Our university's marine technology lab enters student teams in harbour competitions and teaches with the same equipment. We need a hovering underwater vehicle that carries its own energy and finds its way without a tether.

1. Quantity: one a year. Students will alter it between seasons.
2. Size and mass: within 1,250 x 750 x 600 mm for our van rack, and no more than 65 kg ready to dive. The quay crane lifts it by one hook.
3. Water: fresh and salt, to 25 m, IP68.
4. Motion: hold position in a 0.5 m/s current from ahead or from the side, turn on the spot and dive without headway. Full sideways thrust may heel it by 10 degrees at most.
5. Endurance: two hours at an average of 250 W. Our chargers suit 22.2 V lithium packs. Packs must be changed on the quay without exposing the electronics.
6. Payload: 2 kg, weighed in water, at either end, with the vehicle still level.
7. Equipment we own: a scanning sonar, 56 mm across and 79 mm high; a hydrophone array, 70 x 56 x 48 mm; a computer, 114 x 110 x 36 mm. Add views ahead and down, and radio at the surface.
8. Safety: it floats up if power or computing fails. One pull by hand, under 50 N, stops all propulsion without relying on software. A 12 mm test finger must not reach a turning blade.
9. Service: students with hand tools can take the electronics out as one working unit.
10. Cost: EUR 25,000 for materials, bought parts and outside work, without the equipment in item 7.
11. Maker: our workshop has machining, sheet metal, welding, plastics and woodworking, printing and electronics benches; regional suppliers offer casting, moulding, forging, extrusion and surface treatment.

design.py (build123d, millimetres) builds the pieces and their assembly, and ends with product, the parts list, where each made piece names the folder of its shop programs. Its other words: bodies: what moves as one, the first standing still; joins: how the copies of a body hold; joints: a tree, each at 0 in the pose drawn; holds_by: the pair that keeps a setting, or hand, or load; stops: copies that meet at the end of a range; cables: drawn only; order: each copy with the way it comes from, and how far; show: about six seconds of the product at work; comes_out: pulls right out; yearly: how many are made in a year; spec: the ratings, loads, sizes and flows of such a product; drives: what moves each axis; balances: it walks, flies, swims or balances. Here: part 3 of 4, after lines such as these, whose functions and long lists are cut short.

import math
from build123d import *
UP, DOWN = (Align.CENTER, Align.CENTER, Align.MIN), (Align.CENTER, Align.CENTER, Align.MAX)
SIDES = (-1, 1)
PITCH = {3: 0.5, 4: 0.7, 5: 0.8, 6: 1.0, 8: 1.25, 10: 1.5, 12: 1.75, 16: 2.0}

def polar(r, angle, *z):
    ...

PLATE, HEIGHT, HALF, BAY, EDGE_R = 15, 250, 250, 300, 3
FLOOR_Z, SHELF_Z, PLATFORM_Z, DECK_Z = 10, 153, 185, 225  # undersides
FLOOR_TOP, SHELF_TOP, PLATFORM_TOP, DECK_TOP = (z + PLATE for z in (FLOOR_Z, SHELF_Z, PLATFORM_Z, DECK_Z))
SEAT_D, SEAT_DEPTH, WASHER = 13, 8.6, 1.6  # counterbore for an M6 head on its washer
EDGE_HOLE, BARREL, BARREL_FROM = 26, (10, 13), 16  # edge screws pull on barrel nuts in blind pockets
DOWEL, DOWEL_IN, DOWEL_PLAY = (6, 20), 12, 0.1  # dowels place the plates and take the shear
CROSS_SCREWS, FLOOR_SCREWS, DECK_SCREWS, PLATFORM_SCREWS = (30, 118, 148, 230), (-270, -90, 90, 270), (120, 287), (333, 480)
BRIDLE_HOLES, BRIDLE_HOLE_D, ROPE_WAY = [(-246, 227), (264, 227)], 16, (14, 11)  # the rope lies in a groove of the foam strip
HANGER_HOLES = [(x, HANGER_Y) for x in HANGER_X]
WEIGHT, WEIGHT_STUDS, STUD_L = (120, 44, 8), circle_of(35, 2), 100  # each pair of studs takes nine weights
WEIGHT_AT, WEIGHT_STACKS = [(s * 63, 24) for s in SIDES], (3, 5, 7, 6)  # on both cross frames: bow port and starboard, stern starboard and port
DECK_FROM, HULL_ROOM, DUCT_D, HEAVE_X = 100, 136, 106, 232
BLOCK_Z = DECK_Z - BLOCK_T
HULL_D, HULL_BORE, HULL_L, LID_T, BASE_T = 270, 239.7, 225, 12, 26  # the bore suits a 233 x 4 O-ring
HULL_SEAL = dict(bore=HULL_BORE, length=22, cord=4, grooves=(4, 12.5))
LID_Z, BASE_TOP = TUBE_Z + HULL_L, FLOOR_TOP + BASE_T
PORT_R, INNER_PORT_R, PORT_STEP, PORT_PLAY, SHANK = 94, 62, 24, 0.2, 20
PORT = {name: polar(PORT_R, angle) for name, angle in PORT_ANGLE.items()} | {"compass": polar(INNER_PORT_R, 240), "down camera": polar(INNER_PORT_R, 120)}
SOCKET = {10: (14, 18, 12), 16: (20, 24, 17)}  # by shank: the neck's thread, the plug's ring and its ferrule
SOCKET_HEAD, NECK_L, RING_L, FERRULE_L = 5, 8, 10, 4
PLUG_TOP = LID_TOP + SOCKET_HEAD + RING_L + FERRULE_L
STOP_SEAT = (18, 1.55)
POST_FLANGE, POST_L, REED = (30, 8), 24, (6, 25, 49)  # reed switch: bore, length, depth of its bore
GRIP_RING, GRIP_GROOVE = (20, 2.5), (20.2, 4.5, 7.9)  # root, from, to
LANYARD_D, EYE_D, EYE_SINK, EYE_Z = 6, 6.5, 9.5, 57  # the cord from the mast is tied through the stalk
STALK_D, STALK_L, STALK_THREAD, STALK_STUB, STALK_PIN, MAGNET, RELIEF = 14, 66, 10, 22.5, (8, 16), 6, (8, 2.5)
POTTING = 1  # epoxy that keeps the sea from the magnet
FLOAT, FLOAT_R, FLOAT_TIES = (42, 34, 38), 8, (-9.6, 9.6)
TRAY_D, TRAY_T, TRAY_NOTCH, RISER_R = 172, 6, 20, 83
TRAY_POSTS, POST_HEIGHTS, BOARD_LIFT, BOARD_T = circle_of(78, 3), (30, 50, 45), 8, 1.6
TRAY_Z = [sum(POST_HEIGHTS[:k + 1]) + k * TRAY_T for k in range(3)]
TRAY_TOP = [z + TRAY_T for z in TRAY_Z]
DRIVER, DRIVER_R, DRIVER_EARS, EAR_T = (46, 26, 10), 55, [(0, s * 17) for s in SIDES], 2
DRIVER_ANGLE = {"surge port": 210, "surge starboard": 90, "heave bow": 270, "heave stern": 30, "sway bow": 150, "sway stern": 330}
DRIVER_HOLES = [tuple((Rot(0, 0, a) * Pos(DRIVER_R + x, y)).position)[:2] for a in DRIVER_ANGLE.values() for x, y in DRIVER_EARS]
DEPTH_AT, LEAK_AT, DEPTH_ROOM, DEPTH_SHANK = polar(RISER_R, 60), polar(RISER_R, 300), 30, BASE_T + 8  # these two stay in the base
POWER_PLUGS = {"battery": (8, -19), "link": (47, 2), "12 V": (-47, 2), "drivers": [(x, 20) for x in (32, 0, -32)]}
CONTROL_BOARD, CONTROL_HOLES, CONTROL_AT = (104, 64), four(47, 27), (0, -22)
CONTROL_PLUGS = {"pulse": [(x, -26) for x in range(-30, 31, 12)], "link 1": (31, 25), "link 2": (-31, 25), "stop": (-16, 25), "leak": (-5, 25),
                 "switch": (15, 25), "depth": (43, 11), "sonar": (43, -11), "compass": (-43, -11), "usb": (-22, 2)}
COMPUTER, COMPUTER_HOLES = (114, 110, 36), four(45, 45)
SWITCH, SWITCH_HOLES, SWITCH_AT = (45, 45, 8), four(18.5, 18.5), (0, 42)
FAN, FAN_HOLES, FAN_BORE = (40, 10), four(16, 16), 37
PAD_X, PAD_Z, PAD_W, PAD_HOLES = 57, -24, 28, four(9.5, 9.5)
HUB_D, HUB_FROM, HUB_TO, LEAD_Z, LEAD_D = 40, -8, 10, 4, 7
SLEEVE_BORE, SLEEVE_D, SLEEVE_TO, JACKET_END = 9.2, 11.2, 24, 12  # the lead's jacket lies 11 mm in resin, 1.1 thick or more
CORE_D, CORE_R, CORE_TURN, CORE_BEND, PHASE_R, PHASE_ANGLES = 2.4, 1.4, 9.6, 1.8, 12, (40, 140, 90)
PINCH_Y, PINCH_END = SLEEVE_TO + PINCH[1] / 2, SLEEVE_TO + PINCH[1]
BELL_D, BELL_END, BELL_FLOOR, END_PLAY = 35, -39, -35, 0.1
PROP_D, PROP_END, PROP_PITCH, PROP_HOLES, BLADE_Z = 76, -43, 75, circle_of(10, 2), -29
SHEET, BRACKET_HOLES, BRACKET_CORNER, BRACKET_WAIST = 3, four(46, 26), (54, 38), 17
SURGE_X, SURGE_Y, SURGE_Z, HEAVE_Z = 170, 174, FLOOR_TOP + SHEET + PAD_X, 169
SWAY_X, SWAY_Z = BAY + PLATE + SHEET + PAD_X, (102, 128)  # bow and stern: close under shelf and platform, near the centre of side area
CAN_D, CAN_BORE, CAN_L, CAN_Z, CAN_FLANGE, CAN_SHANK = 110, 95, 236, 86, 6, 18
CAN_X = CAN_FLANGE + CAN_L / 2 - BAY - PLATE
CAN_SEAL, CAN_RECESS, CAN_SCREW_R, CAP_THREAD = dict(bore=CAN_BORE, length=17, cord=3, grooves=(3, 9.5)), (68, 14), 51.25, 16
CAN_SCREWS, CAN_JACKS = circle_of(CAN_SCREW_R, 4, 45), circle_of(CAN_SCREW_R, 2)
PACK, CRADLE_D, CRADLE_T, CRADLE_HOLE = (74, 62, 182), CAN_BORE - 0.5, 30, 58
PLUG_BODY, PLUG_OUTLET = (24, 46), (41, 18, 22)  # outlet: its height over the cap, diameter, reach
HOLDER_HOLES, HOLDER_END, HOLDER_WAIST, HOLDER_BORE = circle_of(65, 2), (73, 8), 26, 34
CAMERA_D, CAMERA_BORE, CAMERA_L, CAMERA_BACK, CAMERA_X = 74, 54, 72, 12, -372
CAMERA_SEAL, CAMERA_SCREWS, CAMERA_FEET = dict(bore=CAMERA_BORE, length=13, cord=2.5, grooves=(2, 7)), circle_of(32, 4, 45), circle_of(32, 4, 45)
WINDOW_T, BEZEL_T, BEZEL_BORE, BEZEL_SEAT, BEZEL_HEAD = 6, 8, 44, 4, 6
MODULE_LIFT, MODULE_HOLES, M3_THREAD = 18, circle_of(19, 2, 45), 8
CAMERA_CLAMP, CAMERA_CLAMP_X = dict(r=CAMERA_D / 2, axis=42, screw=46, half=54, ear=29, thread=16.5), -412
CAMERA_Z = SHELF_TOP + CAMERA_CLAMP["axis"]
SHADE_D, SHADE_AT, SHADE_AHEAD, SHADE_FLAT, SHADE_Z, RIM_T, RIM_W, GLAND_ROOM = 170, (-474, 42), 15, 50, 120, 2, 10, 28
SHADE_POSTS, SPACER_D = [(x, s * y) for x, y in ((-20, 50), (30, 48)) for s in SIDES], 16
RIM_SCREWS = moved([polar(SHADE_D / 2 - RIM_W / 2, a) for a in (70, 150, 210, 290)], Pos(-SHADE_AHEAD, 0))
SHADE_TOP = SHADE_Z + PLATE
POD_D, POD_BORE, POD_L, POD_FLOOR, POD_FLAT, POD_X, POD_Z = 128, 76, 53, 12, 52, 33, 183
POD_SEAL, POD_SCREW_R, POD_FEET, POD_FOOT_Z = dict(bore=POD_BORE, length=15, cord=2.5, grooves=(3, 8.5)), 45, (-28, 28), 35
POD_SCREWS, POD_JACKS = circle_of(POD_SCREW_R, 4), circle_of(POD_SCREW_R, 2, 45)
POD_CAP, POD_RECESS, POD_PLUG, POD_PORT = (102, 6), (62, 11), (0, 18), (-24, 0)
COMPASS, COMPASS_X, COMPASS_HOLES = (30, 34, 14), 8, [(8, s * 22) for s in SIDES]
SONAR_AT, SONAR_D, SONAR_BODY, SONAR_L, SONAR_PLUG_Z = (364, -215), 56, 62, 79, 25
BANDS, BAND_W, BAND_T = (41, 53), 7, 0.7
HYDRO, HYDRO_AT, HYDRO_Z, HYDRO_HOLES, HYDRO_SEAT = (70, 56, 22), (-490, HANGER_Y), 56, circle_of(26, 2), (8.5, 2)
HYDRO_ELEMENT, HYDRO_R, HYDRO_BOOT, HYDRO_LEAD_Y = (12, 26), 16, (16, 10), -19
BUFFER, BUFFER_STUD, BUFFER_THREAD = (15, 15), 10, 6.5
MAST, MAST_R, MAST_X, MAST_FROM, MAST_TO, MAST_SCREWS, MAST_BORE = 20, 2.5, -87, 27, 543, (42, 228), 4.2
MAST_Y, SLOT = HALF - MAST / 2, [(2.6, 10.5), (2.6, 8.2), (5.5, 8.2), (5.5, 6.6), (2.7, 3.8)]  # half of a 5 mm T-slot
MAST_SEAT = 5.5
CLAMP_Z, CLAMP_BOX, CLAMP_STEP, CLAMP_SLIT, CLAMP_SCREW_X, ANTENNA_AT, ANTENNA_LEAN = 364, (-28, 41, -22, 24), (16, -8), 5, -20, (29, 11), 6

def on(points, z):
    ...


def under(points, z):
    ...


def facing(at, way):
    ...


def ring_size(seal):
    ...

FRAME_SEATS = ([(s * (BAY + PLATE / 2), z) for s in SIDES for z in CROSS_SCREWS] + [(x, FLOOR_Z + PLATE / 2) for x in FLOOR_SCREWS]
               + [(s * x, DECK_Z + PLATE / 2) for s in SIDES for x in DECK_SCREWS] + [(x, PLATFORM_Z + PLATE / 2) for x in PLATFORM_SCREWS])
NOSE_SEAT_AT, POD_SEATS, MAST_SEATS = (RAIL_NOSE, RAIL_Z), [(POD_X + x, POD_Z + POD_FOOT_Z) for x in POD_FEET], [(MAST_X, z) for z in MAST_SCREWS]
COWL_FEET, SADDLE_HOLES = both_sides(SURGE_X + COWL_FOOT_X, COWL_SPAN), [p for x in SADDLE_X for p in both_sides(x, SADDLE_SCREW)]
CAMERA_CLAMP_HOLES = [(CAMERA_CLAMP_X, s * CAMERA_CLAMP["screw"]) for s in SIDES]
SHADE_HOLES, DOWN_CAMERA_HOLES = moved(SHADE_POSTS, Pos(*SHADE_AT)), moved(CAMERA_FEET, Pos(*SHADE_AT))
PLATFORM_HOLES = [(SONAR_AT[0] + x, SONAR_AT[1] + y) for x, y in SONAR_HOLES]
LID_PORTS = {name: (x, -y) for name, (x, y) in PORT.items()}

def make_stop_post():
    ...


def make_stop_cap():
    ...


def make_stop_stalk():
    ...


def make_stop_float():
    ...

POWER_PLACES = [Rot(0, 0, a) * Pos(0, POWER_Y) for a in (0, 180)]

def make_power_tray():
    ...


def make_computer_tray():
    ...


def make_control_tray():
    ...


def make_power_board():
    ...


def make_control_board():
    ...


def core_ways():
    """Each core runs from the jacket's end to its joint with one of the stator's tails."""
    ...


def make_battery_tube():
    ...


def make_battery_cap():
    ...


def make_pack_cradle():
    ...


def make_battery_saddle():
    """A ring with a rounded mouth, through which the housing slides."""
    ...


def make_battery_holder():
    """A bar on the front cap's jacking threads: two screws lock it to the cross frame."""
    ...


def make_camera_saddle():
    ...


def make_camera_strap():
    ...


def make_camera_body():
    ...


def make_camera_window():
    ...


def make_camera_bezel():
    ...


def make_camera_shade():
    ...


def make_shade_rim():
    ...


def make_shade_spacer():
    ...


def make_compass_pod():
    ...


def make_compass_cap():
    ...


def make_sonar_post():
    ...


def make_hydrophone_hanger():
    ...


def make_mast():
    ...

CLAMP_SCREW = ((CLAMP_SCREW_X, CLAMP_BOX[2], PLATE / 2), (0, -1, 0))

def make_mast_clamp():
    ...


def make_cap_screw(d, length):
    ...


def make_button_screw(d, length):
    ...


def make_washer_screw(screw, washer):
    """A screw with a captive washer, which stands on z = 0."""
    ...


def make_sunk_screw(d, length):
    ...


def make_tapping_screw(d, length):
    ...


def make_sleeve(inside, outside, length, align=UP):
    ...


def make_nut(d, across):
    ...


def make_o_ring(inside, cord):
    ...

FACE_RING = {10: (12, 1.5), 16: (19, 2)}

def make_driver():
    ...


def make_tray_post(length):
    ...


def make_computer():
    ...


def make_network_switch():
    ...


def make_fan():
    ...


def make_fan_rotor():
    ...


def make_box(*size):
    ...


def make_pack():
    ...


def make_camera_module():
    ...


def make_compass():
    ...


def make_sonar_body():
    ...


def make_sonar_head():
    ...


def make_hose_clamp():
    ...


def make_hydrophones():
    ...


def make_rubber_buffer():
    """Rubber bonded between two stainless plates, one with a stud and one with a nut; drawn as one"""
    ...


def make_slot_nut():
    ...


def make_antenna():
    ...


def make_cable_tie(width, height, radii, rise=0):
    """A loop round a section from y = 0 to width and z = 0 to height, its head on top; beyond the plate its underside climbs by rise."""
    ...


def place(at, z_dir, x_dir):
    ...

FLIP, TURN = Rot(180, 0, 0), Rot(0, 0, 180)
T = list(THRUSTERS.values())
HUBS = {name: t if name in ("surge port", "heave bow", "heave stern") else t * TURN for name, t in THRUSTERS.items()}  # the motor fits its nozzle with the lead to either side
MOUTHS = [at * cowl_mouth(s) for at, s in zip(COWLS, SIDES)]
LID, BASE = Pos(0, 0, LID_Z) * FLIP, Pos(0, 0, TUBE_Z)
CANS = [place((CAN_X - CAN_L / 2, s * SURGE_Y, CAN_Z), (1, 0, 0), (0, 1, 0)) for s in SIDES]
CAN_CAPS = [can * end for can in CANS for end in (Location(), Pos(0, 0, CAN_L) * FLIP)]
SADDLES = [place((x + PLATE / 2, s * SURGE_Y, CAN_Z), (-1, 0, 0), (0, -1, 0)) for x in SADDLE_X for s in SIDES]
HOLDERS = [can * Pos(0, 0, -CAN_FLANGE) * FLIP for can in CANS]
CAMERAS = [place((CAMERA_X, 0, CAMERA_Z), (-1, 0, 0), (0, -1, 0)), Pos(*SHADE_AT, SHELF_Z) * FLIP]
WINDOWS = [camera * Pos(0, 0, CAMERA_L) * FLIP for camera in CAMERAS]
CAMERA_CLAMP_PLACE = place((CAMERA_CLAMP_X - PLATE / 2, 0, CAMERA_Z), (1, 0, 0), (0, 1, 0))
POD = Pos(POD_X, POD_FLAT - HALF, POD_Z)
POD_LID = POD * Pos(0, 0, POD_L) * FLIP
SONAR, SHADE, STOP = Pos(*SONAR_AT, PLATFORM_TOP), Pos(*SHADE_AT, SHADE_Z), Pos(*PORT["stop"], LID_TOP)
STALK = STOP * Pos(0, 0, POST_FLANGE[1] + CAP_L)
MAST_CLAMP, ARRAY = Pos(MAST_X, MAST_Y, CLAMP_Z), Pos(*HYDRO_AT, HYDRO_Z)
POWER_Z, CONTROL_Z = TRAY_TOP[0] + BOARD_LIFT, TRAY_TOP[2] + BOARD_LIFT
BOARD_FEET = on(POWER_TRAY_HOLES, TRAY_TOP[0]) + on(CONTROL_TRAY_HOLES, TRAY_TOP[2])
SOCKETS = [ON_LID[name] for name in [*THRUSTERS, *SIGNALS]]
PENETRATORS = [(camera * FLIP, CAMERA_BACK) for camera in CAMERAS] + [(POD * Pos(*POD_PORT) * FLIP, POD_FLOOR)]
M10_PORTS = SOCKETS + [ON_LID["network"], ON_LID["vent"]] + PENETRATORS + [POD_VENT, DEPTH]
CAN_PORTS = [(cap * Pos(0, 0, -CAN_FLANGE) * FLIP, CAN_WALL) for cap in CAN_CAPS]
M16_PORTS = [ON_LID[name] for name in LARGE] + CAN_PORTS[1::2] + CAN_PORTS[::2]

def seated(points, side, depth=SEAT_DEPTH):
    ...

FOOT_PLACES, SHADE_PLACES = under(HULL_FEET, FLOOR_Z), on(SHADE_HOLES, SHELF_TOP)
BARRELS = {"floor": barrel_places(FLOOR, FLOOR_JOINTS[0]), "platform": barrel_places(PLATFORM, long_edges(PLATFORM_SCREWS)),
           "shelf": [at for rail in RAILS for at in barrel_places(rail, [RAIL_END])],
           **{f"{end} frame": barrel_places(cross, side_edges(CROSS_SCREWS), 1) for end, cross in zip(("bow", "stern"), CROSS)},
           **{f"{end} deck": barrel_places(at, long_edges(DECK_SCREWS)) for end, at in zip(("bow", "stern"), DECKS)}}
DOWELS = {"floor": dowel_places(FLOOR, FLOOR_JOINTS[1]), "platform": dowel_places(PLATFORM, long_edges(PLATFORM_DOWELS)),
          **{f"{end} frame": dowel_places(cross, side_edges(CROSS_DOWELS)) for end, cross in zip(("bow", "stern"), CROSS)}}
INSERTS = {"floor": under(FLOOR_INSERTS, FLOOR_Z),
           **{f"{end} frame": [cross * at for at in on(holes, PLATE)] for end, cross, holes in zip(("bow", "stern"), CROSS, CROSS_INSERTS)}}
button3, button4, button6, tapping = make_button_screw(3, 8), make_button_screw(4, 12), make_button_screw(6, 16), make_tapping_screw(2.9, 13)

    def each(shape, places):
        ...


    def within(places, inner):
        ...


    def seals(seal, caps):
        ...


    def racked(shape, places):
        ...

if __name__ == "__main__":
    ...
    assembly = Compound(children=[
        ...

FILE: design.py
        *each(make_nut(16, 24), [at * Pos(0, 0, -wall) * FLIP for at, wall in M16_PORTS]),  # Large nut
        STOP * make_stop_post(),  # Stop post-1
        STOP * Pos(0, 0, -STOP_SEAT[1] / 2) * make_o_ring(14, 2),  # Post O-ring-1
        STOP * Pos(0, 0, -LID_T) * FLIP * make_nut(12, 18),  # Post nut-1
        STOP * Pos(0, 0, REED[2] - SHANK) * make_sleeve(0, REED[0] - 0.2, REED[1], DOWN),  # Reed switch-1
        STOP * Pos(0, 0, POST_FLANGE[1] + sum(GRIP_GROOVE[1:]) / 2) * make_o_ring(*GRIP_RING),  # Grip O-ring-1
        STOP * Pos(0, 0, POST_FLANGE[1]) * make_stop_cap(),  # Stop cap-1
        STALK * make_stop_stalk(),  # Stop stalk-1
        STALK * Pos(0, 0, POTTING - STALK_STUB) * make_sleeve(0, MAGNET, MAGNET),  # Stop magnet-1
        STALK * Pos(0, 0, STALK_L) * make_stop_float(),  # Stop float-1
        *each(make_cable_tie(FLOAT[1], FLOAT[2], (1, 1, FLOAT_R, FLOAT_R)), [STALK * Pos(x, -FLOAT[1] / 2, STALK_L) for x in FLOAT_TIES]),  # Float tie

        Pos(*LEAK_AT, BASE_TOP) * make_box(12, 12, 4),  # Leak probe-1
        *racked(make_driver(), [Rot(0, 0, a) * Pos(DRIVER_R, 0) for a in DRIVER_ANGLE.values()]),  # Motor driver
        *racked(button3, on(DRIVER_HOLES, EAR_T)),  # Driver screw
        *racked(make_tray_post(POST_HEIGHTS[0]), on(TRAY_POSTS, 0)),  # Upper post
        *racked(make_tray_post(POST_HEIGHTS[1]), on(TRAY_POSTS, TRAY_TOP[0])),  # Middle post
        *racked(make_tray_post(POST_HEIGHTS[2]), on(TRAY_POSTS, TRAY_TOP[1])),  # Lower post
        LID * Pos(0, 0, TRAY_Z[0]) * make_power_tray(),  # Power tray-1
        LID * Pos(0, 0, TRAY_Z[1]) * make_computer_tray(),  # Computer tray-1
        LID * Pos(0, 0, TRAY_Z[2]) * make_control_tray(),  # Control tray-1
        *racked(button4, on(TRAY_POSTS, TRAY_TOP[2])),  # Tray screw
        LID * Pos(0, 0, TRAY_Z[0] - FAN[1]) * make_fan(),  # Fan-1
        LID * Pos(0, 0, TRAY_Z[0] - FAN[1]) * make_fan_rotor(),  # Fan rotor-1
        *racked(make_button_screw(3, 16), under(FAN_HOLES, TRAY_Z[0] - FAN[1])),  # Fan screw
        *racked(make_power_board(), within(POWER_PLACES, [Pos(0, 0, POWER_Z)])),  # Power board
        LID * Pos(*CONTROL_AT, CONTROL_Z) * make_control_board(),  # Control board-1
        LID * Pos(*SWITCH_AT, CONTROL_Z) * make_network_switch(),  # Network switch-1
        *racked(make_sleeve(3.2, 6, BOARD_LIFT), BOARD_FEET),  # Board spacer
        *racked(make_button_screw(3, 16), within(BOARD_FEET, [Pos(0, 0, BOARD_LIFT + BOARD_T)])),  # Board screw
        LID * Pos(0, 0, TRAY_TOP[1]) * make_computer(),  # Computer-1
        *racked(button4, under(COMPUTER_HOLES, TRAY_Z[1])),  # Computer screw

        *each(make_battery_tube(), CANS),  # Battery tube
        *each(make_battery_cap(), CAN_CAPS),  # Battery cap
        *seals(CAN_SEAL, CAN_CAPS),  # Battery O-ring
        *each(make_cap_screw(3, 20), within(CAN_CAPS, under(CAN_SCREWS, -CAN_FLANGE))),  # Cap screw
        *each(make_pack_cradle(), within(CAN_CAPS, [Pos(0, 0, CAN_SEAL["length"])])),  # Pack cradle
        *each(make_pack(), within(CANS, [Pos(0, 0, (CAN_L - PACK[2]) / 2)])),  # Battery pack
        *each(make_battery_saddle(), SADDLES),  # Battery saddle
        *each(make_button_screw(6, 35), under(SADDLE_HOLES, FLOOR_Z)),  # Saddle screw
        *each(make_battery_holder(), HOLDERS),  # Battery holder
        *each(button3, within(HOLDERS, on(CAN_JACKS, SHEET))),  # Holder screw
        *each(button6, within(HOLDERS, on(HOLDER_HOLES, SHEET))),  # Lock screw

        *each(make_camera_body(), CAMERAS),  # Camera body
        *each(make_camera_module(), within(CAMERAS, [Pos(0, 0, CAMERA_BACK + MODULE_LIFT)])),  # Camera module
        *each(make_sleeve(3.2, 6, MODULE_LIFT), within(CAMERAS, on(MODULE_HOLES, CAMERA_BACK))),  # Module spacer
        *each(make_button_screw(3, 25), within(CAMERAS, on(MODULE_HOLES, CAMERA_BACK + MODULE_LIFT + BOARD_T))),  # Module screw
        *each(make_camera_window(), WINDOWS),  # Camera window
        *seals(CAMERA_SEAL, WINDOWS),  # Window O-ring

        *each(make_camera_bezel(), within(CAMERAS, [Pos(0, 0, CAMERA_L + WINDOW_T)])),  # Camera bezel
        *each(make_cap_screw(3, 16), within(CAMERAS, on(CAMERA_SCREWS, CAMERA_L + WINDOW_T + BEZEL_SEAT))),  # Bezel screw
        CAMERA_CLAMP_PLACE * make_camera_saddle(),  # Camera saddle-1
        CAMERA_CLAMP_PLACE * make_camera_strap(),  # Camera strap-1
        *each(make_cap_screw(6, 45), on(CAMERA_CLAMP_HOLES, CAMERA_Z + CAMERA_CLAMP["ear"])),  # Camera screw
        *each(make_button_screw(6, 30), under(CAMERA_CLAMP_HOLES, SHELF_Z)),  # Shelf screw
        SHADE * make_camera_shade(),  # Camera shade-1
        SHADE * Pos(0, 0, PLATE) * make_shade_rim(),  # Shade rim-1
        *each(button4, within([SHADE], on(RIM_SCREWS, PLATE + RIM_T))),  # Rim screw
        *each(make_button_screw(4, 25), on(DOWN_CAMERA_HOLES, SHELF_TOP)),  # Down camera screw
        *each(make_shade_spacer(), on(SHADE_HOLES, SHADE_TOP)),  # Shade spacer
        *each(make_button_screw(6, 45), SHADE_PLACES),  # Hanger screw

        POD * make_compass_pod(),  # Compass pod-1
        POD * Pos(0, 0, POD_FLOOR) * make_compass(),  # Compass-1
        *each(button3, within([POD], on(COMPASS_HOLES, POD_FLOOR + EAR_T))),  # Compass screw
        POD_LID * make_compass_cap(),  # Compass cap-1
        *seals(POD_SEAL, [POD_LID]),  # Pod O-ring
        *each(make_sunk_screw(3, 20), within([POD_LID], under(POD_SCREWS, -POD_CAP[1]))),  # Pod screw
        SONAR * make_sonar_post(),  # Sonar post-1
        *each(make_tapping_screw(4.2, 25), under(PLATFORM_HOLES, PLATFORM_Z)),  # Sonar screw
        SONAR * make_sonar_body(),  # Sonar body-1
        SONAR * make_sonar_head(),  # Sonar head-1
        *each(make_hose_clamp(), [SONAR * Pos(0, 0, z) for z in BANDS]),  # Hose clamp
        ARRAY * place((0, PLATE / 2, BUFFER[1]), (0, -1, 0), (1, 0, 0)) * make_hydrophone_hanger(),  # Hydrophone hanger-1
        *each(make_button_screw(5, 30), on(HANGER_HOLES, SHELF_TOP)),  # Array screw
        *each(make_rubber_buffer(), within([ARRAY], on(HYDRO_HOLES, 0))),  # Rubber buffer
        ARRAY * make_hydrophones(),  # Hydrophones-1
        *each(make_button_screw(4, 25), within([ARRAY], under(HYDRO_HOLES, HYDRO_SEAT[1] - HYDRO[2]))),  # Hydrophone screw
        Pos(MAST_X, MAST_Y, MAST_FROM) * make_mast(),  # Mast-1
        *each(make_slot_nut(), seated(MAST_SEATS, 1, PLATE + MAST / 2 - SLOT[1][1])),  # Slot nut
        *each(make_washer_screw(make_cap_screw(5, 16), (10, 1)), seated(MAST_SEATS, 1, MAST_SEAT)),  # Mast screw
        MAST_CLAMP * make_mast_clamp(),  # Mast clamp-1
        MAST_CLAMP * facing(*CLAMP_SCREW) * make_button_screw(5, 40),  # Clamp screw-1
        MAST_CLAMP * Pos(*ANTENNA_AT, PLATE) * make_antenna(),  # Antenna-1
    ])


# ---- Cables
def lead(d, finish, corners, bend=400):
    """A cable along straight runs, its corners rounded as widely as the runs allow."""
    points = [Vector(*p) for p in corners]
    ways = [(b - a).normalized() for a, b in zip(points, points[1:])]
    turns = [0, *[math.tan(math.radians(a.get_angle(b)) / 2) for a, b in zip(ways, ways[1:])], 0]
    room = [(b - a).length / max(s + t, 1e-6) for a, b, s, t in zip(points, points[1:], turns, turns[1:])]
    through = [(points[0], ways[0])]
    for k in range(1, len(points) - 1):
        cut = min(bend, room[k - 1], room[k]) * turns[k]
        through += [(points[k] - ways[k - 1] * cut, ways[k - 1]), (points[k] + ways[k] * cut, ways[k])]
    through.append((points[-1], ways[-1]))
    kept = [a for a, b in zip(through, through[1:]) if (b[0] - a[0]).length > 1] + through[-1:]
    return {"d": d, "finish": finish, "through": [["frame", [round(v, 2) for v in p], [round(v, 3) for v in way]] for p, way in kept]}


def from_lid(name, top):
    return [(*PORT[name], z) for z in (PLUG_TOP - FERRULE_L, PLUG_TOP, top)]


def into_hub(name, reach):
    return [(HUBS[name] * Pos(0, r, LEAD_Z)).position for r in (reach, PINCH_END, JACKET_END)]


def phases(name):
    return [lead(CORE_D, colour, [(HUBS[name] * Pos(*p)).position for p in corners], CORE_BEND)
            for corners, colour in zip(core_ways(), ("green plastic", "white plastic", "blue plastic"))]


def pair(d, corners, spacing, bend=400):
    """Plus and minus side by side, as the poles of their plug stand."""
    return [lead(d, colour, [Vector(*p) + s * Vector(spacing, 0, d * (0 < k < len(corners) - 1)) / 2 for k, p in enumerate(corners)], bend)
            for s, colour in ((1, "red rubber"), (-1, "black rubber"))]


def into_can(side):
    return [(CAN_X + CAN_L / 2 + CAN_FLANGE + PLUG_OUTLET[0], side * SURGE_Y, z) for z in (CAN_Z + 40, CAN_Z + PLUG_OUTLET[2])]


def spiral(r, start, end, top, bottom, step=45):
    """Slack, by which a lid or cap is drawn off far enough to unplug its leads."""
    count = math.ceil(abs(end - start) / step)
    return [polar(r, start + (end - start) * k / count, top + (bottom - top) * k / count) for k in range(count + 1)]


def pack_leads(side):
    """Plus and minus, twisted together so that they make no loop, and a bundle of seven cell taps and two thermistor wires; the twist isn't drawn"""
    socket, pack = CAN_PORTS[2 + side][0] * Pos(0, 0, -CAN_SHANK), CAN_SHANK - CAN_FLANGE - (CAN_L - PACK[2]) / 2
    return [lead(4, colour, [(socket * Pos(*p)).position for p in (polar(4, pin, 0), polar(4, pin, pack + 2.5), *spiral(r, a + 140, a + 380, pack + 2.5, -2, 60),
                                                                     polar(r - 4, a + 455, -2), polar(r - 4, a + 455, pack))])
            for pin, a, r, colour in ((0, 0, 28, "red rubber"), (120, 0, 23.5, "black rubber"), (240, 180, 28, "white plastic"))]


def coil(centre, r, rise, turns):
    return [Vector(*centre) + Vector(*polar(r * math.sqrt(2), 90 * k + 45, rise * k / 4)) for k in range(4 * turns + 3)]


def header(board_place, at, z):
    return (board_place * Pos(*at, z + BOARD_T)).position


def power_plug(k, name):
    return header(POWER_PLACES[k], POWER_PLUGS[name], POWER_Z)


def control_plug(name):
    return header(Pos(*CONTROL_AT), CONTROL_PLUGS[name], CONTROL_Z)


def down_to(end, z):
    return [(end.X, end.Y, z), end]


def in_rack(*corners):
    return [(LID * Pos(*p)).position for p in corners]


def from_socket(name, z, start=-LID_T):
    return [(*LID_PORTS[name], depth) for depth in (start, SHANK - LID_T, z)]


def past_post(name, angle, z):
    """From an inner port out to the rim of the trays, and on along the rack."""
    return [*from_socket(name, 20), polar(PORT_R, angle, 20), polar(PORT_R, angle, z)]


def riser(angle, low, high):
    return [polar(RISER_R, angle, low), polar(RISER_R, angle, high)]


def from_base(at, z, r, level, name):
    """A turn of slack lets the rack rise out of the tube before this lead is unplugged."""
    start, (end,) = math.degrees(math.atan2(at[1], at[0])), in_rack(control_plug(name))
    return [(*at, z), (*at, level), *spiral(r, start + 30, start + 300, level, level + 6), *down_to(end, level + 6)]


BLACK, ORANGE, RED, GREY, ROPE = "black rubber", "#f2600f rubber", "#7a1c2c rubber", "grey plastic", "#e9e9ee plastic"
LIE, KNOT, ABOVE, BETWEEN = DECK_TOP + 4, (-52, -22, 380), CONTROL_Z + 20, TRAY_Z[1] - 12
SWAY_REACH, SWAY_LEAD_Y = PINCH_END + 3 * LEAD_D, LEAD_Z - PAD_Z
UNDER_BLOCK, UNDER_PLATFORM = BLOCK_Z - 13, SWAY_Z[1] + SWAY_REACH
OUTSIDE = [
    lead(12, BLACK, [*from_lid("hydrophones", 360), (125, -97, 438), (225, -114, 428), (282, -132, 335), (257, -138, 250), (272, -138, 136), (225, -135, 136), (90, -126, 136),
                     (0, -156, 136), (-110, -114, UNDER_BLOCK - 1), (-BAY - 40, -114, UNDER_BLOCK - 1),
                     *[(HYDRO_AT[0], HYDRO_AT[1] + HYDRO_LEAD_Y, z) for z in (UNDER_BLOCK - 1, HYDRO_Z + HYDRO_BOOT[1])]]),
    lead(12, BLACK, [*from_lid("port battery", 355), (30, 32, 412), (-55, 52, 385), (-118, 78, 300), (-156, 62, LIE + 3), (-156, -50, LIE + 3), (-135, -160, LIE + 3),
                     (-76, -SURGE_Y, LIE + 12), *into_can(-1)]),
    lead(12, BLACK, [*from_lid("starboard battery", 365), (20, 85, 422), (-62, 124, 402), (-108, 160, 300), (-116, 167, 205), (*into_can(1)[0][:2], 175), into_can(1)[1]]),
    lead(LEAD_D, ORANGE, [*from_lid("surge port", 315), (-50, -18, 348), (55, -25, 335), (112, -110, 290), (108, -215, LIE + 8), (SURGE_X - LEAD_Z, -241, LIE + 8),
                          (SURGE_X - LEAD_Z, -241, 225), *into_hub("surge port", 68)]),
    lead(LEAD_D, ORANGE, [*from_lid("surge starboard", 340), (-68, -15, 342), (-55, 45, 348), (30, 125, 305), (115, 200, LIE + 8), (SURGE_X - LEAD_Z, 241, LIE + 8),
                          (SURGE_X - LEAD_Z, 241, 225), *into_hub("surge starboard", 68)]),
    lead(LEAD_D, ORANGE, [*from_lid("sway stern", 322), (125, 70, 310), (156, 35, LIE), (156, -60, LIE), (195, -140, LIE), (235, -186, LIE), (272, -189, LIE + 2), (272, -190, 222),
                          (272, -190, UNDER_PLATFORM), (340, -190, UNDER_PLATFORM), (328, -SWAY_LEAD_Y, UNDER_PLATFORM), *into_hub("sway stern", SWAY_REACH)]),
    lead(LEAD_D, BLACK, [*from_lid("heave stern", 320), (141, 0, 320), (141, 0, 190), *into_hub("heave stern", HEAVE_X - 141)]),
    lead(LEAD_D, BLACK, [*from_lid("heave bow", 324), (-141, 0, 316), (-141, 0, 190), *into_hub("heave bow", HEAVE_X - 141)], 34),
    lead(LEAD_D, BLACK, [*from_lid("sway bow", 320), (-78, 122, 320), (-78, 122, 250), (-80, 124, UNDER_BLOCK), (-128, 109, UNDER_BLOCK), (-290, 109, UNDER_BLOCK),
                         (-340, 109, UNDER_BLOCK), (-328, SWAY_LEAD_Y, SWAY_Z[0] + SWAY_REACH), *into_hub("sway bow", SWAY_REACH)]),
    lead(6, GREY, [*from_lid("down camera", 325), (-52, 140, 318), (-52, 140, 250), (-58, 142, 154), (-122, 119, UNDER_BLOCK), (-290, 119, UNDER_BLOCK), (-350, 119, 146), (-402, 126, 143),
                   (-410, 122, SHELF_TOP + 22), (*SHADE_AT, SHELF_TOP + 22), (*SHADE_AT, SHELF_Z + 12), (*SHADE_AT, SHELF_Z - CAMERA_BACK - MODULE_LIFT)]),
    lead(6, BLACK, [*from_lid("bow camera", 320), (-105, 120, 310), (-150, 150, LIE), (-200, 200, LIE), (-258, 208, LIE + 4), (-290, 236, 256), (-332, 242, 260), (-330, 240, 195),
                    (-330, 170, 192), (-332, 45, CAMERA_Z), (-334, 0, CAMERA_Z), (CAMERA_X + 14, 0, CAMERA_Z), (CAMERA_X - CAMERA_BACK - MODULE_LIFT, 0, CAMERA_Z)]),
    lead(5, BLACK, [*from_lid("sonar", 325), (135, -58, 322), (165, -82, 253), (250, -80, LIE), (292, -52, 254), (318, -52, 254), (345, -60, 252),
                    (SONAR_AT[0], -130, PLATFORM_TOP + SONAR_PLUG_Z), (SONAR_AT[0], SONAR_AT[1] + SONAR_D / 2 + 12, PLATFORM_TOP + SONAR_PLUG_Z)]),
    lead(5, RED, [*from_lid("compass", 308), (20, -62, 342), (90, -128, 305), (90, -128, 250), (88, -130, 152), (POD_X + POD_PORT[0], POD_FLAT - HALF, 150),
                  (POD_X + POD_PORT[0], POD_FLAT - HALF, 170), (POD_X + POD_PORT[0], POD_FLAT - HALF, POD_Z + 22)]),
    lead(4, BLACK, [*from_lid("antenna", 322), (-5, 135, 322), (-45, 200, 262), (-102, 222, 268), (-103, 258, 300), (MAST_X + ANTENNA_AT[0], MAST_Y + ANTENNA_AT[1] + 3, 348),
                    (MAST_X + ANTENNA_AT[0], MAST_Y + ANTENNA_AT[1], CLAMP_Z)])]


def to_eye(hole, side):
    return [(BRIDLE_HOLES[hole][0], side * (HALF - 18), HEIGHT + 8)]


def hitch(hole, side):
    """A leg's end goes over the plate, down its outer face, back through the eye, and is knotted round itself."""
    (x, z), knot = BRIDLE_HOLES[hole], to_eye(hole, side)[0]
    outer, inner, pull = side * (HALF + PLATE + 4.3), side * (HALF - 5), z + BRIDLE_HOLE_D / 2 - 4.3
    return [lead(8, ROPE, [knot, (x, side * HALF, HEIGHT + 5), (x, outer, HEIGHT + 5), (x, outer, pull), (x, inner, pull), (x, inner - side * 6, DECK_TOP + 5), knot], 7),
            lead(8, ROPE, coil((x, knot[1], DECK_TOP + 6), 8, 8, 1))]


# The bow legs are of one length and the stern legs of another, so that all four bear and the knot hangs over the centre of mass
BRIDLE = [
    lead(8, ROPE, [KNOT, (-28, -24, 402), (-66, -30, 434), (-125, -26, 412), (-152, 80, 342), (-180, 175, 284), *to_eye(0, 1)]),
    lead(8, ROPE, [KNOT, (-100, -40, 375), (-150, -55, 338), (-160, -74, 262), (-176, -145, LIE + 1), (-210, -195, LIE + 1), (-195, -202, LIE + 1), (-180, -172, LIE + 9),
                   (-200, -166, LIE + 9), *to_eye(0, -1)]),
    lead(8, ROPE, [KNOT, (-30, -5, 398), (45, 40, 382), (117, 100, 346), (195, 170, 297), (238, 215, 262), (262, 190, 252), (285, 215, 256), *to_eye(1, 1)]),
    lead(8, ROPE, [KNOT, (-34, -20, 402), (8, -25, 399), (49, -45, 359), (149, -110, 264), (232, -180, 260), (190, -194, 262), (207, -212, 262), *to_eye(1, -1)]),
    *[rope for hole in (0, 1) for side in SIDES for rope in hitch(hole, side)],
    lead(8, ROPE, [*to_eye(1, 1), (300, 248, 258), (351, 256, 287)]),
    lead(8, ROPE, coil((KNOT[0], KNOT[1], KNOT[2] - 16), 13, 8.5, 3))]


def lanyard():
    """It keeps the stop cap: hitched to the mast, slack enough for the cap to come off, then through the stalk's eye, round the stalk and knotted on itself."""
    eye, knot = (STALK * Pos(0, 0, EYE_Z)).position, 30
    tie = [eye + Vector(x, y, z) for x, y, z in ((0, knot + 20, 0), (0, -15, 0), (-14, -15, -2), (-14, knot - 12, -2))]
    turns = [eye + Vector(p.X, knot + p.Z, p.Y) for p in coil((0, 0, -10), 6.5, 6.5, 2)[1:]]
    cord = lead(LANYARD_D, ROPE, [*coil((MAST_X, MAST_Y, 312), 18, 6.5, 2), (-48, 175, 332), (-62, 95, 352), *tie, *turns])
    return cord | {"through": [["stop cap" if at[1] < eye.Y + knot + 10 else body, at, way] for body, at, way in cord["through"]]}


SWITCH_PORTS = [Vector(SWITCH_AT[0] + x, SWITCH_AT[1] + y, CONTROL_Z + SWITCH[2]) for y in (-11, 11) for x in (13, 0, -13)]
COMPUTER_Z = TRAY_TOP[1] + 16
INSIDE = []
for k, (name, angle) in enumerate(DRIVER_ANGLE.items()):
    end, top, arch = DRIVER_R + DRIVER[0] / 2, DRIVER[2], 24 if name == "sway bow" else 27.5
    power = header(POWER_PLACES[angle > 180], POWER_PLUGS["drivers"][angle % 180 // 60], POWER_Z)
    pulse = header(Pos(*CONTROL_AT), CONTROL_PLUGS["pulse"][k], CONTROL_Z)
    INSIDE += [lead(4.6, BLACK, in_rack(*from_socket(name, arch), polar(DRIVER_R + 5, angle, arch), polar(DRIVER_R + 5, angle, top))),
               *pair(2.8, in_rack(polar(end - 4, angle, top), polar(end + 2, angle, top + 14), polar(end + 2, angle, BETWEEN - 8), *down_to(power, BETWEEN - 8)), 5 if angle < 180 else -5),
               *phases(name),
               lead(2, "white plastic", in_rack(polar(end - 2, angle + 5, top), *riser(angle + 5, top + 14, ABOVE - 4), *down_to(pulse, ABOVE - 4)), 8)]
for k, name in enumerate(("port battery", "starboard battery")):
    INSIDE += pair(4, in_rack(*from_socket(name, BETWEEN), *down_to(power_plug(k, "battery"), BETWEEN)), -5 if k else 5, 22) + pack_leads(SIDES[k])
INSIDE += [lead(d, finish, in_rack(*corners), 12) for d, finish, corners in [
    (3, GREY, [*from_socket("stop", ABOVE, SHANK - LID_T - REED[2] + REED[1]), *down_to(control_plug("stop"), ABOVE)]),
    (3, GREY, [*from_socket("sonar", ABOVE + 4), *down_to(control_plug("sonar"), ABOVE + 4)]),
    (3, GREY, [*past_post("compass", 128, ABOVE + 4), *down_to(control_plug("compass"), ABOVE + 4)]),
    *[(3, "blue plastic", [*from_socket(name, ABOVE + 8)[name == "network":], *down_to(SWITCH_PORTS[port], ABOVE + 8)]) for name, port in (("hydrophones", 3), ("network", 5), ("bow camera", 1))],
    (3, "blue plastic", [*past_post("down camera", 232, ABOVE + 8), *down_to(SWITCH_PORTS[0], ABOVE + 8)]),
    (3, BLACK, [*from_socket("antenna", COMPUTER_Z), (LID_PORTS["antenna"][0], -COMPUTER[1] / 2, COMPUTER_Z)]),
    *[(3, GREY, [*down_to(power_plug(k, "link"), BETWEEN)[::-1], *riser(angle, BETWEEN, ABOVE), *down_to(control_plug(f"link {k + 1}"), ABOVE)]) for k, angle in ((0, 26), (1, 206))],
    (3, "red rubber", [*down_to(power_plug(0, "12 V"), BETWEEN)[::-1], *riser(180, BETWEEN, COMPUTER_Z), (-COMPUTER[0] / 2, 0, COMPUTER_Z)]),
    (2, "red rubber", [*down_to(power_plug(1, "12 V"), BETWEEN)[::-1], *riser(326, BETWEEN, TRAY_Z[0] - 12), (40, 0, TRAY_Z[0] - 5), (FAN[0] / 2, 0, TRAY_Z[0] - 5)]),
    (2, "red rubber", [*down_to(control_plug("switch"), ABOVE - 4)[::-1], *down_to(SWITCH_PORTS[2], ABOVE - 4)]),
    (3, "blue plastic", [*down_to(SWITCH_PORTS[4], ABOVE)[::-1], *riser(86, ABOVE, COMPUTER_Z), (6, COMPUTER[1] / 2, COMPUTER_Z)]),
    (3, BLACK, [control_plug("usb") + Vector(2, 0, 6), (-RISER_R, -20, CONTROL_Z + 8), (-RISER_R, -2, TRAY_Z[2] - 2), (-RISER_R, -2, COMPUTER_Z + 10), (-COMPUTER[0] / 2, -2, COMPUTER_Z + 10)])]]
INSIDE += [lead(3, GREY, from_base(DEPTH_AT, FLOOR_TOP + DEPTH_SHANK, 106, 72, "depth"), 60), lead(2, GREY, from_base(LEAK_AT, BASE_TOP + 4, 98, 66, "leak"), 60)]


# ---- Names of copies, and the order of assembly
def copies(name, count, group=0):
    return [f"{name}-{group * count + k + 1}" for k in range(count)]


def put(names, way=(0, 0, 1), travel=60, at=Location()):
    way = (at * Pos(*way)).position - at.position
    return {"put": [names] if isinstance(names, str) else names, "from": [round(v, 4) for v in way], "travel": travel}


def group(name, *steps):
    return {"group": name, "steps": list(steps)}


TOP, BELOW, BOW, STERN, PORT_SIDE, STARBOARD = (0, 0, 1), (0, 0, -1), (-1, 0, 0), (1, 0, 0), (0, -1, 0), (0, 1, 0)
PROPELLERS = [f"{'Left' if k % 2 else 'Right'} propeller-{k // 2 + 1}" for k in range(6)]
MOUNTS = ["Thruster bracket-1", "Thruster bracket-2", "Heave yoke-1", "Heave yoke-2", "Thruster bracket-3", "Thruster bracket-4"]
M10_NAMES = (copies("Thruster socket", 6) + copies("Signal socket", 5) + ["Network socket-1", "Vacuum plug-1"] + copies("Penetrator", len(PENETRATORS))
             + ["Pod plug-1", "Depth sensor-1"])
M16_NAMES = ["Hydrophone socket-1"] + copies("Supply socket", 2) + copies("Battery connector", 2) + copies("Relief plug", 2)
N_LID, N_FRAME, N_BAY = len(SOCKETS) + 2, len(FRAME_SEATS), 2 * len(CROSS_SCREWS) + len(FLOOR_SCREWS)
INTO_BAY, INTO_DECKS, INTO_PLATFORM = range(1, N_BAY + 1), range(N_BAY + 1, N_FRAME - 1), (N_FRAME - 1, N_FRAME)  # each side plate's screws


def fitted(name, table, plate):
    """The numbered copies of one plate's barrel nuts, dowels or inserts, each with its place."""
    owners = [(owner, at) for owner, places in table.items() for at in places]
    return [(f"{name}-{k + 1}", at) for k, (owner, at) in enumerate(owners) if owner == plate]


def fit_plate(plate):
    return [*[put(name, (1, 0, 0), 20, at) for name, at in fitted("Barrel nut", BARRELS, plate)],
            *[put(name, TOP, 20, at) for name, at in fitted("Dowel", DOWELS, plate) + fitted("Frame insert", INSERTS, plate)]]


def fit_ports(ks, large=False):
    names, ports, size = (M16_NAMES, M16_PORTS, "Large") if large else (M10_NAMES, M10_PORTS, "Port")
    at = ports[ks[0]][0]
    return [put([f"{size} O-ring-{k + 1}" for k in ks], TOP, 30, at), put([names[k] for k in ks], TOP, 40, at), put([f"{size} nut-{k + 1}" for k in ks], BELOW, 70, at)]


def build_thruster(k):
    n, t = k + 1, T[k]
    return [group(f"rotor {n}", put(f"Rotor-{n}"), put(f"Motor shaft-{n}", TOP, 40, t), put(PROPELLERS[k], BELOW, 40, t), put(copies("Propeller screw", 2, k), BELOW, 20, t)),
            group(f"motor {n}", put(f"Motor base-{n}"), put(f"Bearing tube-{n}", TOP, 50, t), put(f"Stator-{n}", BELOW, 30, t),
                  put(f"Lead clamp-{n}", TOP, 15, t), put(copies("Pinch screw", 2, k), TOP, 20, t), {"put": [f"Lead potting-{n}"], "in_place": "poured"}, put(f"Bush-{2 * n - 1}", TOP, 15, t),
                  put(f"Bush-{2 * n}", BELOW, 15, t), put(f"@rotor {n}", BELOW, 60, t), put(f"Thrust washer-{n}", TOP, 15, t), put(f"Shaft collar-{n}", TOP, 15, t),
                  put(f"Collar screw-{n}", (0, -1, 0), 20, t), put(f"Nose cone-{n}", TOP, 30, t), put(copies("Nose screw", 2, k), TOP, 40, t)),
            group(f"thruster {n}", put(f"Nozzle-{n}"), put(copies("Pad insert", 4, k), (1, 0, 0), 15, t), put(f"@motor {n}", TOP, 60, t), *guard_thruster(k),
                  put(MOUNTS[k], BELOW if "yoke" in MOUNTS[k] else (1, 0, 0), 70, t), put(copies("Pad screw", 4, k), (1, 0, 0), 15, t))]


def guard_thruster(k):
    """The struts are screwed down, on a sway thruster together with the inlet's mesh; surge and sway outlets get a mesh as well."""
    t, outlet = T[k], k if k < 2 else k - 2
    steps = [put(copies("Strut screw", 4, k), TOP, 30, t)] if k < 4 else [
        put(copies("Mesh spacer", 4, k - 4), TOP, 20, t), put(f"Thruster mesh-{k + 1}", TOP, 40, t), put(copies("Inlet screw", 4, k - 4), TOP, 35, t)]
    return steps + [put(f"Thruster mesh-{outlet + 1}", BELOW, 20, t), put(copies("Outlet screw", 4, outlet), BELOW, 20, t)] * ("bracket" in MOUNTS[k])


def build_battery(k):
    """The pack is plugged to its aft cap and slides into the tube on its two cradles."""
    def cap(end, port):
        return [put(f"Battery cap-{end + 1}"), *fit_ports([port], True), *[put(name, TOP, 25, CAN_CAPS[end]) for name in copies("Battery O-ring", 2, end)]]

    n, front, aft = k + 1, 2 * k, 2 * k + 1
    return [group(f"pack {n}", *cap(aft, 3 + k), put(f"Pack cradle-{aft + 1}", BOW, 30), put(f"Battery pack-{n}", BOW, 40), put(f"Pack cradle-{front + 1}", BOW, 40)),
            group(f"front cap {n}", *cap(front, 5 + k)),
            group(f"battery {n}", put(f"Battery tube-{n}"), put(f"@pack {n}", STERN, 240), put(copies("Cap screw", 4, aft), STERN, 30), put(f"@front cap {n}", BOW, 30),
                  put(copies("Cap screw", 4, front), BOW, 30), put(f"Battery holder-{n}", BOW, 20), put(copies("Holder screw", 2, k), BOW, 20))]


def build_camera(k):
    n, at = k + 1, CAMERAS[k]
    return [group(f"window {n}", put(f"Camera window-{n}"), *[put(name, BELOW, 20, at) for name in copies("Window O-ring", 2, k)]),
            group(f"camera {n}", put(f"Camera body-{n}"), *fit_ports([N_LID + k]), put(copies("Module spacer", 2, k), TOP, 70, at), put(f"Camera module-{n}", TOP, 60, at),
                  put(copies("Module screw", 2, k), TOP, 70, at), put(f"@window {n}", TOP, 25, at), put(f"Camera bezel-{n}", TOP, 15, at), put(copies("Bezel screw", 4, k), TOP, 25, at))]


def build_deck(k, end):
    return group(f"{end} deck", put(f"{end.title()} deck-1"), *fit_plate(f"{end} deck"), put(f"Heave mesh-{k + 1}"), put(f"{end.title()} guard ring-1"), put(copies("Guard screw", 4, k)),
                 put(f"@thruster {k + 3}", BELOW, 40), put(copies("Yoke screw", 4, k)))


def build_cross_frame(k, end, out):
    return group(f"{end} frame", put(f"Cross frame-{k + 1}"), *fit_plate(f"{end} frame"), put(copies("Weight stud", 4, k), out, 30),
                 put(f"@thruster {k + 5}", out), put(copies("Bracket screw", 4, k + 2), out))


def screw_in(kind, numbers, way):
    return put([f"{kind} screw-{n}" for n in numbers], way, 50)


def from_side(numbers, side):
    return screw_in("Frame", [n + N_FRAME * (side == STARBOARD) for n in numbers], side)


def stack_weights():
    ways = [way for way, count in zip((BOW, BOW, STERN, STERN), WEIGHT_STACKS) for _ in range(count)]
    return [*[put(f"Trim weight-{k + 1}", way, STUD_L) for k, way in enumerate(ways)], *[put(copies("Weight nut", 4, k), way, STUD_L) for k, way in enumerate((BOW, STERN))]]


ORDER = [
    *[step for k in range(6) for step in build_thruster(k)], *build_battery(0), *build_battery(1), *build_camera(0), *build_camera(1), build_deck(0, "bow"), build_deck(1, "stern"),
    build_cross_frame(0, "bow", BOW), build_cross_frame(1, "stern", STERN),
    group("power tray", put("Power tray-1"), put(["Fan-1", "Fan rotor-1"]), put(copies("Fan screw", 4)), put(copies("Board spacer", 8), BELOW),
          put(copies("Power board", 2), BELOW), put(copies("Board screw", 8), BELOW)),
    group("computer tray", put("Computer tray-1"), put("Computer-1", BELOW), put(copies("Computer screw", 4))),
    group("control tray", put("Control tray-1"), put(copies("Board spacer", 8, 1), BELOW), put(["Control board-1", "Network switch-1"], BELOW), put(copies("Board screw", 8, 1), BELOW)),
    group("stop post", put("Stop post-1"), put("Reed switch-1", BELOW), put("Grip O-ring-1")),
    # The rack is built and wired on the upturned lid, open on all sides
    group("lid", put("Hull lid-1"), *fit_ports(range(N_LID)), *fit_ports([0, 1, 2], True), put("Post O-ring-1"), put("@stop post"), put("Post nut-1", BELOW),
          put("Hull O-ring-3", BELOW), put("Hull O-ring-4", BELOW), put(copies("Motor driver", 6), BELOW), put(copies("Driver screw", 12), BELOW),
          *[step for post, deck in (("Upper", "power"), ("Middle", "computer"), ("Lower", "control")) for step in (put(copies(f"{post} post", 3), BELOW), put(f"@{deck} tray", BELOW))],
          put(copies("Tray screw", 3), BELOW)),
    group("hull", put("Hull base-1"), put("Hull O-ring-1"), put("Hull O-ring-2"), *fit_ports([len(M10_PORTS) - 1]), put("Leak probe-1"), put("Hull tube-1"),
          put(copies("Hull screw", 8), BELOW), put("Anode-1", BELOW), put("Anode screw-1", BELOW)),
    group("compass cap", put("Compass cap-1"), *fit_ports([len(M10_PORTS) - 2]), put("Pod O-ring-1", BELOW), put("Pod O-ring-2", BELOW)),
    group("pod", put("Compass pod-1"), *fit_ports([N_LID + 2]), put("Compass-1"), put(copies("Compass screw", 2)), put("@compass cap"), put(copies("Pod screw", 4))),
    *[group(f"cowl {k + 1}", put(f"{side} cowl-1"), put(f"Intake mesh-{k + 1}", TOP, 20, MOUTHS[k]), put(copies("Mesh screw", 4, k), TOP, 20, MOUTHS[k]))
      for k, side in enumerate(("Port", "Starboard"))],
    group("shade", put("Camera shade-1"), put("Shade rim-1"), put(copies("Rim screw", 4)), put(copies("Shade spacer", len(SHADE_POSTS)))),
    *[group(f"rail {k + 1}", put(f"Shelf rail-{k + 1}"), step) for k, step in enumerate(fit_plate("shelf"))],
    group("array", put("Hydrophone hanger-1"), put(copies("Rubber buffer", 2), BELOW, 20), put("Hydrophones-1", BELOW), put(copies("Hydrophone screw", 2), BELOW)),
    group("shelf", put("Bow shelf-1"), put("@rail 1"), put("@rail 2"), screw_in("Short", range(5, 11), TOP), put("Camera saddle-1"), put(copies("Shelf screw", 2), BELOW),
          put("@camera 2", BELOW), put(copies("Down camera screw", 4)), put("@shade", BELOW, 70), put(copies("Hanger screw", len(SHADE_POSTS)), TOP, 70),
          put("@camera 1"), put("Camera strap-1"), put(copies("Camera screw", 2)), put("@array", BELOW, 100), put(copies("Array screw", 2))),
    group("platform", put("Stern platform-1"), *fit_plate("platform"), put("Sonar post-1"), put(copies("Sonar screw", 2), BELOW),
          put(["Sonar body-1", "Sonar head-1"], TOP, 70), put("Hose clamp-1"), put("Hose clamp-2")),
    group("mast", put("Mast-1"), put("Slot nut-2", BELOW, 220), put("Slot nut-1", BELOW), put("Mast clamp-1", TOP, 200), put("Clamp screw-1", (0, -1, 0)), put("Antenna-1", (0.0, 0.0, 1.0), 16)),
    group("stop", put("Stop stalk-1"), put("Stop magnet-1", BELOW), put("Stop cap-1", BELOW), put("Stop float-1"), {"put": copies("Float tie", 2), "in_place": "tied"}),

    put("Floor-1"), *fit_plate("floor"), put(copies("Heave mesh", 2, 1), BELOW), put(copies("Floor guard ring", 2), BELOW), put(copies("Guard screw", 8, 1), BELOW),
    put("@thruster 1"), put("@thruster 2"), put(copies("Bracket screw", 8)), put("@cowl 1", BOW, 50), put("@cowl 2", BOW, 50), put(copies("Cowl screw", 4)),
    put("@hull", TOP, 150), screw_in("Foot", range(1, 5), BELOW), put(copies("Battery saddle", 4)), put(copies("Saddle screw", 8), BELOW),
    put("@bow frame", BOW), screw_in("Frame", [2 * N_FRAME + 3, 2 * N_FRAME + 4], BOW), put("@stern frame", STERN), screw_in("Frame", [2 * N_FRAME + 5, 2 * N_FRAME + 6], STERN),
    put("Port plate-1", PORT_SIDE), from_side(INTO_BAY, PORT_SIDE), {"put": ["@platform"], "path": [[0, DOWEL_IN, 0], [260, 0, 0]]}, from_side(INTO_PLATFORM, PORT_SIDE),
    put("Starboard plate-1", STARBOARD), from_side([*INTO_BAY, *INTO_PLATFORM], STARBOARD),

    put("@shelf", BOW, 240), screw_in("Frame", [2 * N_FRAME + 1, 2 * N_FRAME + 2], STERN), screw_in("Short", [1], PORT_SIDE), screw_in("Short", [2], STARBOARD),
    # The leads are laid as each unit comes, plug first through the windows
    put(["Wide tunnel block-1", "Tunnel block-1"], TOP, 260), put(["Wide tunnel block-2", "Tunnel block-2"], TOP, 200), put(["Bow block-1", "Stern block-1"], TOP, 130),
    put("@bow deck", TOP, 160), put("@stern deck", TOP, 160), from_side(INTO_DECKS, PORT_SIDE), from_side(INTO_DECKS, STARBOARD),
    put("@pod", TOP, 110), screw_in("Short", [3, 4], PORT_SIDE), put("@mast", TOP, 240), screw_in("Mast", [1, 2], STARBOARD),
    put("Foam strip-1", PORT_SIDE), put("Foam strip-2", STARBOARD), put("Trim float-1"), {"put": copies("Strip tie", 4) + ["Trim tie-1"], "in_place": "tied"},
    # What is taken off in service comes last
    *stack_weights(), put("@battery 1", BOW, 500), put("@battery 2", BOW, 500), put(copies("Lock screw", 4), BOW, 30),
    put("@lid", TOP, 200), put(copies("Hull screw", 8, 1)),
    put(copies("Thruster plug", 6) + copies("Signal plug", 5) + ["Hydrophone plug-1"] + copies("Supply plug", 2), TOP, 20), put("@stop", TOP, 45)]

# ---- Pieces
WHITE, DARK, CREAM, STEEL, ANODISED, NYLON = "#e2e9e8 plastic", "#26262a plastic", "#efdfbe plastic", "stainless steel", "#1c1d22 anodised aluminium", "#1b1b1d plastic"
ALU, SS, POM = "aluminium 6061-T6", "stainless steel 316", "acetal (POM)"
# Blocks, strips and floats are rigid closed-cell PVC of 150 kg/m3, the cradles resilient EVA; both are listed as foam
MADE = [("HDPE", WHITE, "Floor, Port plate, Starboard plate, Cross frame, Bow shelf, Shelf rail, Stern platform, Mast clamp"),
        ("HDPE", DARK, "Bow deck, Stern deck, Battery saddle, Camera saddle, Camera strap, Camera shade, Hydrophone hanger"),
        ("foam", "#2c302e plastic", "Bow block, Stern block, Tunnel block, Wide tunnel block"), ("foam", CREAM, "Foam strip, Trim float, Stop float"), ("foam", "grey plastic", "Pack cradle"),
        (SS, STEEL, "Trim weight, Heave yoke, Thruster bracket, Bearing tube, Motor shaft, Intake mesh, Thruster mesh, Shade rim"), (SS, "#4f8a68 paint", "Heave mesh"),
        ("PA12", NYLON, "Nozzle, Motor base, Lead clamp, Nose cone, Right propeller, Left propeller, Port cowl, Starboard cowl, Sonar post"),
        (ALU, "aluminium", "Hull base, Hull tube, Hull lid, Stop post"), (ALU, ANODISED, "Battery tube, Battery cap, Camera bezel, Stop stalk"), ("aluminium 6063-T6", ANODISED, "Mast"),
        ("aluminium 5052-H32", ANODISED, "Battery holder"), (POM, DARK, "Camera body, Compass pod, Shade spacer"), (POM, WHITE, "Compass cap"), (POM, "#b3130f plastic", "Stop cap"),
        ("acrylic", "clear", "Camera window, Power tray, Computer tray, Control tray"), ("FR4", "green plastic", "Power board, Control board")]
STANDARD = {"ISO4762 M6x45": "Camera screw", "ISO7380 M6x35": "Saddle screw", "ISO7380 M6x30": "Shelf screw", "ISO4762 M3x20": "Cap screw", "ISO4762 M3x16": "Bezel screw",
            "ISO7380 M6x16": "Bracket screw, Lock screw", "ISO7380 M6x45": "Hanger screw", "ISO7380 M5x40": "Clamp screw", "ISO7380 M5x30": "Array screw",
            "ISO7380 M4x12": "Tray screw, Computer screw, Rim screw", "ISO7380 M4x25": "Down camera screw, Hydrophone screw",
            "ISO7380 M3x8": "Propeller screw, Driver screw, Compass screw, Holder screw", "ISO7380 M3x16": "Guard screw, Fan screw, Board screw", "ISO7380 M3x25": "Module screw",
            "ISO10642 M5x35": "Hull screw", "ISO10642 M3x8": "Pad screw", "ISO10642 M3x20": "Pod screw",
            "TAPPING 2.9x13": "Strut screw, Nose screw", "TAPPING 2.9x25": "Inlet screw", "TAPPING 2.9x9.5": "Mesh screw, Outlet screw, Pinch screw", "TAPPING 4.2x25": "Sonar screw",
            "ISO4026 M3x3": "Collar screw", "ISO2338 6x20": "Dowel", f"ROD M6x{STUD_L}": "Weight stud", "ISO7040 M6": "Weight nut",
            "ISO4035 M10": "Port nut", "ISO4035 M12": "Post nut", "ISO4035 M16": "Large nut"}
RINGS = {"Hull": ring_size(HULL_SEAL), "Battery": ring_size(CAN_SEAL), "Window": ring_size(CAMERA_SEAL), "Pod": ring_size(POD_SEAL), "Grip": GRIP_RING,
         "Port": FACE_RING[10], "Large": FACE_RING[16], "Post": (14, 2)}


def thread(d, start, end, male=False, pitch=None):
    return {"male": male, "d": d, "pitch": pitch or PITCH[d], "from": list(start), "to": list(end)}


def unit(name, finish, grams, material=None, threads=None):
    return {"bought": name, "finish": finish, "grams": grams} | ({"material": material} if material else {}) | ({"threads": threads} if threads else {})


def fitting(name, d, grams, finish=STEEL, shank=SHANK):
    return unit(name, finish, grams, SS, [thread(d, (0, 0, 0), (0, 0, -shank), True)])


def washer_screw(head, d, length, washer, grams):
    return unit(f"{head} screw M{d} x {length} with captive washer and locking patch, A4", STEEL, grams, SS, [thread(d, (0, 0, 0), (0, 0, washer - length), True)])


def connector(use, d, poles, grams):
    """A bulkhead socket on the lid and the plug of its lead."""
    neck, name = SOCKET[d][0], f"keyed, sealed, {poles}"
    socket = fitting(f"bulkhead socket M{d}, {name}", d, grams[0])
    socket["threads"].append(thread(neck, (0, 0, SOCKET_HEAD), (0, 0, SOCKET_HEAD + NECK_L), True, 1))
    return {f"{use} socket": socket, f"{use} plug": unit(f"cable plug with coupling ring, {name}", STEEL, grams[1], SS, [thread(neck, (0, 0, 1), (0, 0, NECK_L), pitch=1)])}


def spacer(length, stud):
    return unit(f"hexagon spacer M4 x {length}, male and female", "aluminium", length // 8, ALU, [thread(4, (0, 0, 0), (0, 0, -stud), True), thread(4, (0, 0, length), (0, 0, length - 10))])


SONAR_NAME, FAN_NAME = "miniature scanning sonar with stepper motor, 12 V 4 W", "fan 40 x 10 with brushless motor, 12 V 1 W"
MOTOR_NAME = "frameless flooded brushless motor 2820, potted stator and vented bell rotor, 22 V 240 W"
PIECES = {name: {"folder": name.lower().replace(" ", "_"), "material": material, "finish": finish} for material, finish, names in MADE for name in names.split(", ")}
PIECES |= {f"{end} guard ring": {"folder": "guard_ring", "material": "HDPE", "finish": finish} for end, finish in (("Bow", WHITE), ("Stern", DARK), ("Floor", WHITE))}
PIECES |= {name: {"bought": size, "material": SS, "finish": STEEL} for size, names in STANDARD.items() for name in names.split(", ")}
PIECES |= {f"{name} O-ring": {"bought": f"ORING {inside:g}x{cord:g}", "material": "rubber NBR"} for name, (inside, cord) in RINGS.items()}
PIECES |= (connector("Thruster", 10, "3 x 20 A", (24, 16)) | connector("Signal", 10, "8 x 2 A or coaxial", (24, 16))
           | connector("Hydrophone", 16, "8 x 2 A", (55, 28)) | connector("Supply", 16, "4 x 25 A", (55, 28)))
PIECES |= {name: washer_screw("socket cap", 6, 30, WASHER, 11) for name in ("Frame screw", "Foot screw", "Anode screw")}
PIECES |= {
    "Short screw": washer_screw("socket cap", 6, 20, WASHER, 8.5), "Mast screw": washer_screw("socket cap", 5, 16, 1, 5), "Yoke screw": washer_screw("button head", 4, 20, 1, 3.3),
    "Cowl screw": washer_screw("button head", 6, 20, WASHER, 8),
    "Barrel nut": unit("barrel nut M6, 10 x 13, slotted", STEEL, 6, SS, [thread(6, (0, 0, BARREL[0] / 2), (0, 0, -BARREL[0] / 2))]),
    "Frame insert": unit("knurled press-in insert M6 x 15 with flange", STEEL, 5, SS, [thread(6, (0, 0, 0), (0, 0, -PLATE))]),
    "Anode": unit("zinc disc anode 50 x 15", "zinc", 205, "zinc"), "Mesh spacer": unit("nylon spacer 3.2 x 6 x 10", NYLON, 0.2, "PA6"),
    "Pad insert": {"bought": "INSERT M3x5"}, "Thrust washer": {"bought": "NYLON M5"}, "Stop magnet": {"bought": "MAGNET 6x6"},
    "Lead potting": unit("two-part marine potting resin for polyurethane cable, 5 ml", DARK, 5),
    "Stator": unit(MOTOR_NAME, "#2f5d3a plastic", 62),
    "Rotor": unit(MOTOR_NAME, STEEL, 48, threads=[thread(3, (*p, BELL_END), (*p, BELL_FLOOR)) for p in PROP_HOLES]),
    "Bush": unit("polymer flange bush 5 x 7 x 11 with water grooves, water-lubricated plain bearing", "#d8c890 plastic", 0.3, POM),
    "Shaft collar": unit("shaft collar DIN 705, 5 x 10 x 6", STEEL, 3, SS, [thread(3, (0, -5, 3), (0, -2.5, 3))]),
    "Penetrator": fitting("cable penetrator M10, potted", 10, 26),
    "Battery connector": fitting("wet-mate bulkhead socket M16 with right-angle plug and locking sleeve, 4 x 25 A and nine pins for cell taps and thermistor", 16, 95, BLACK, CAN_SHANK),
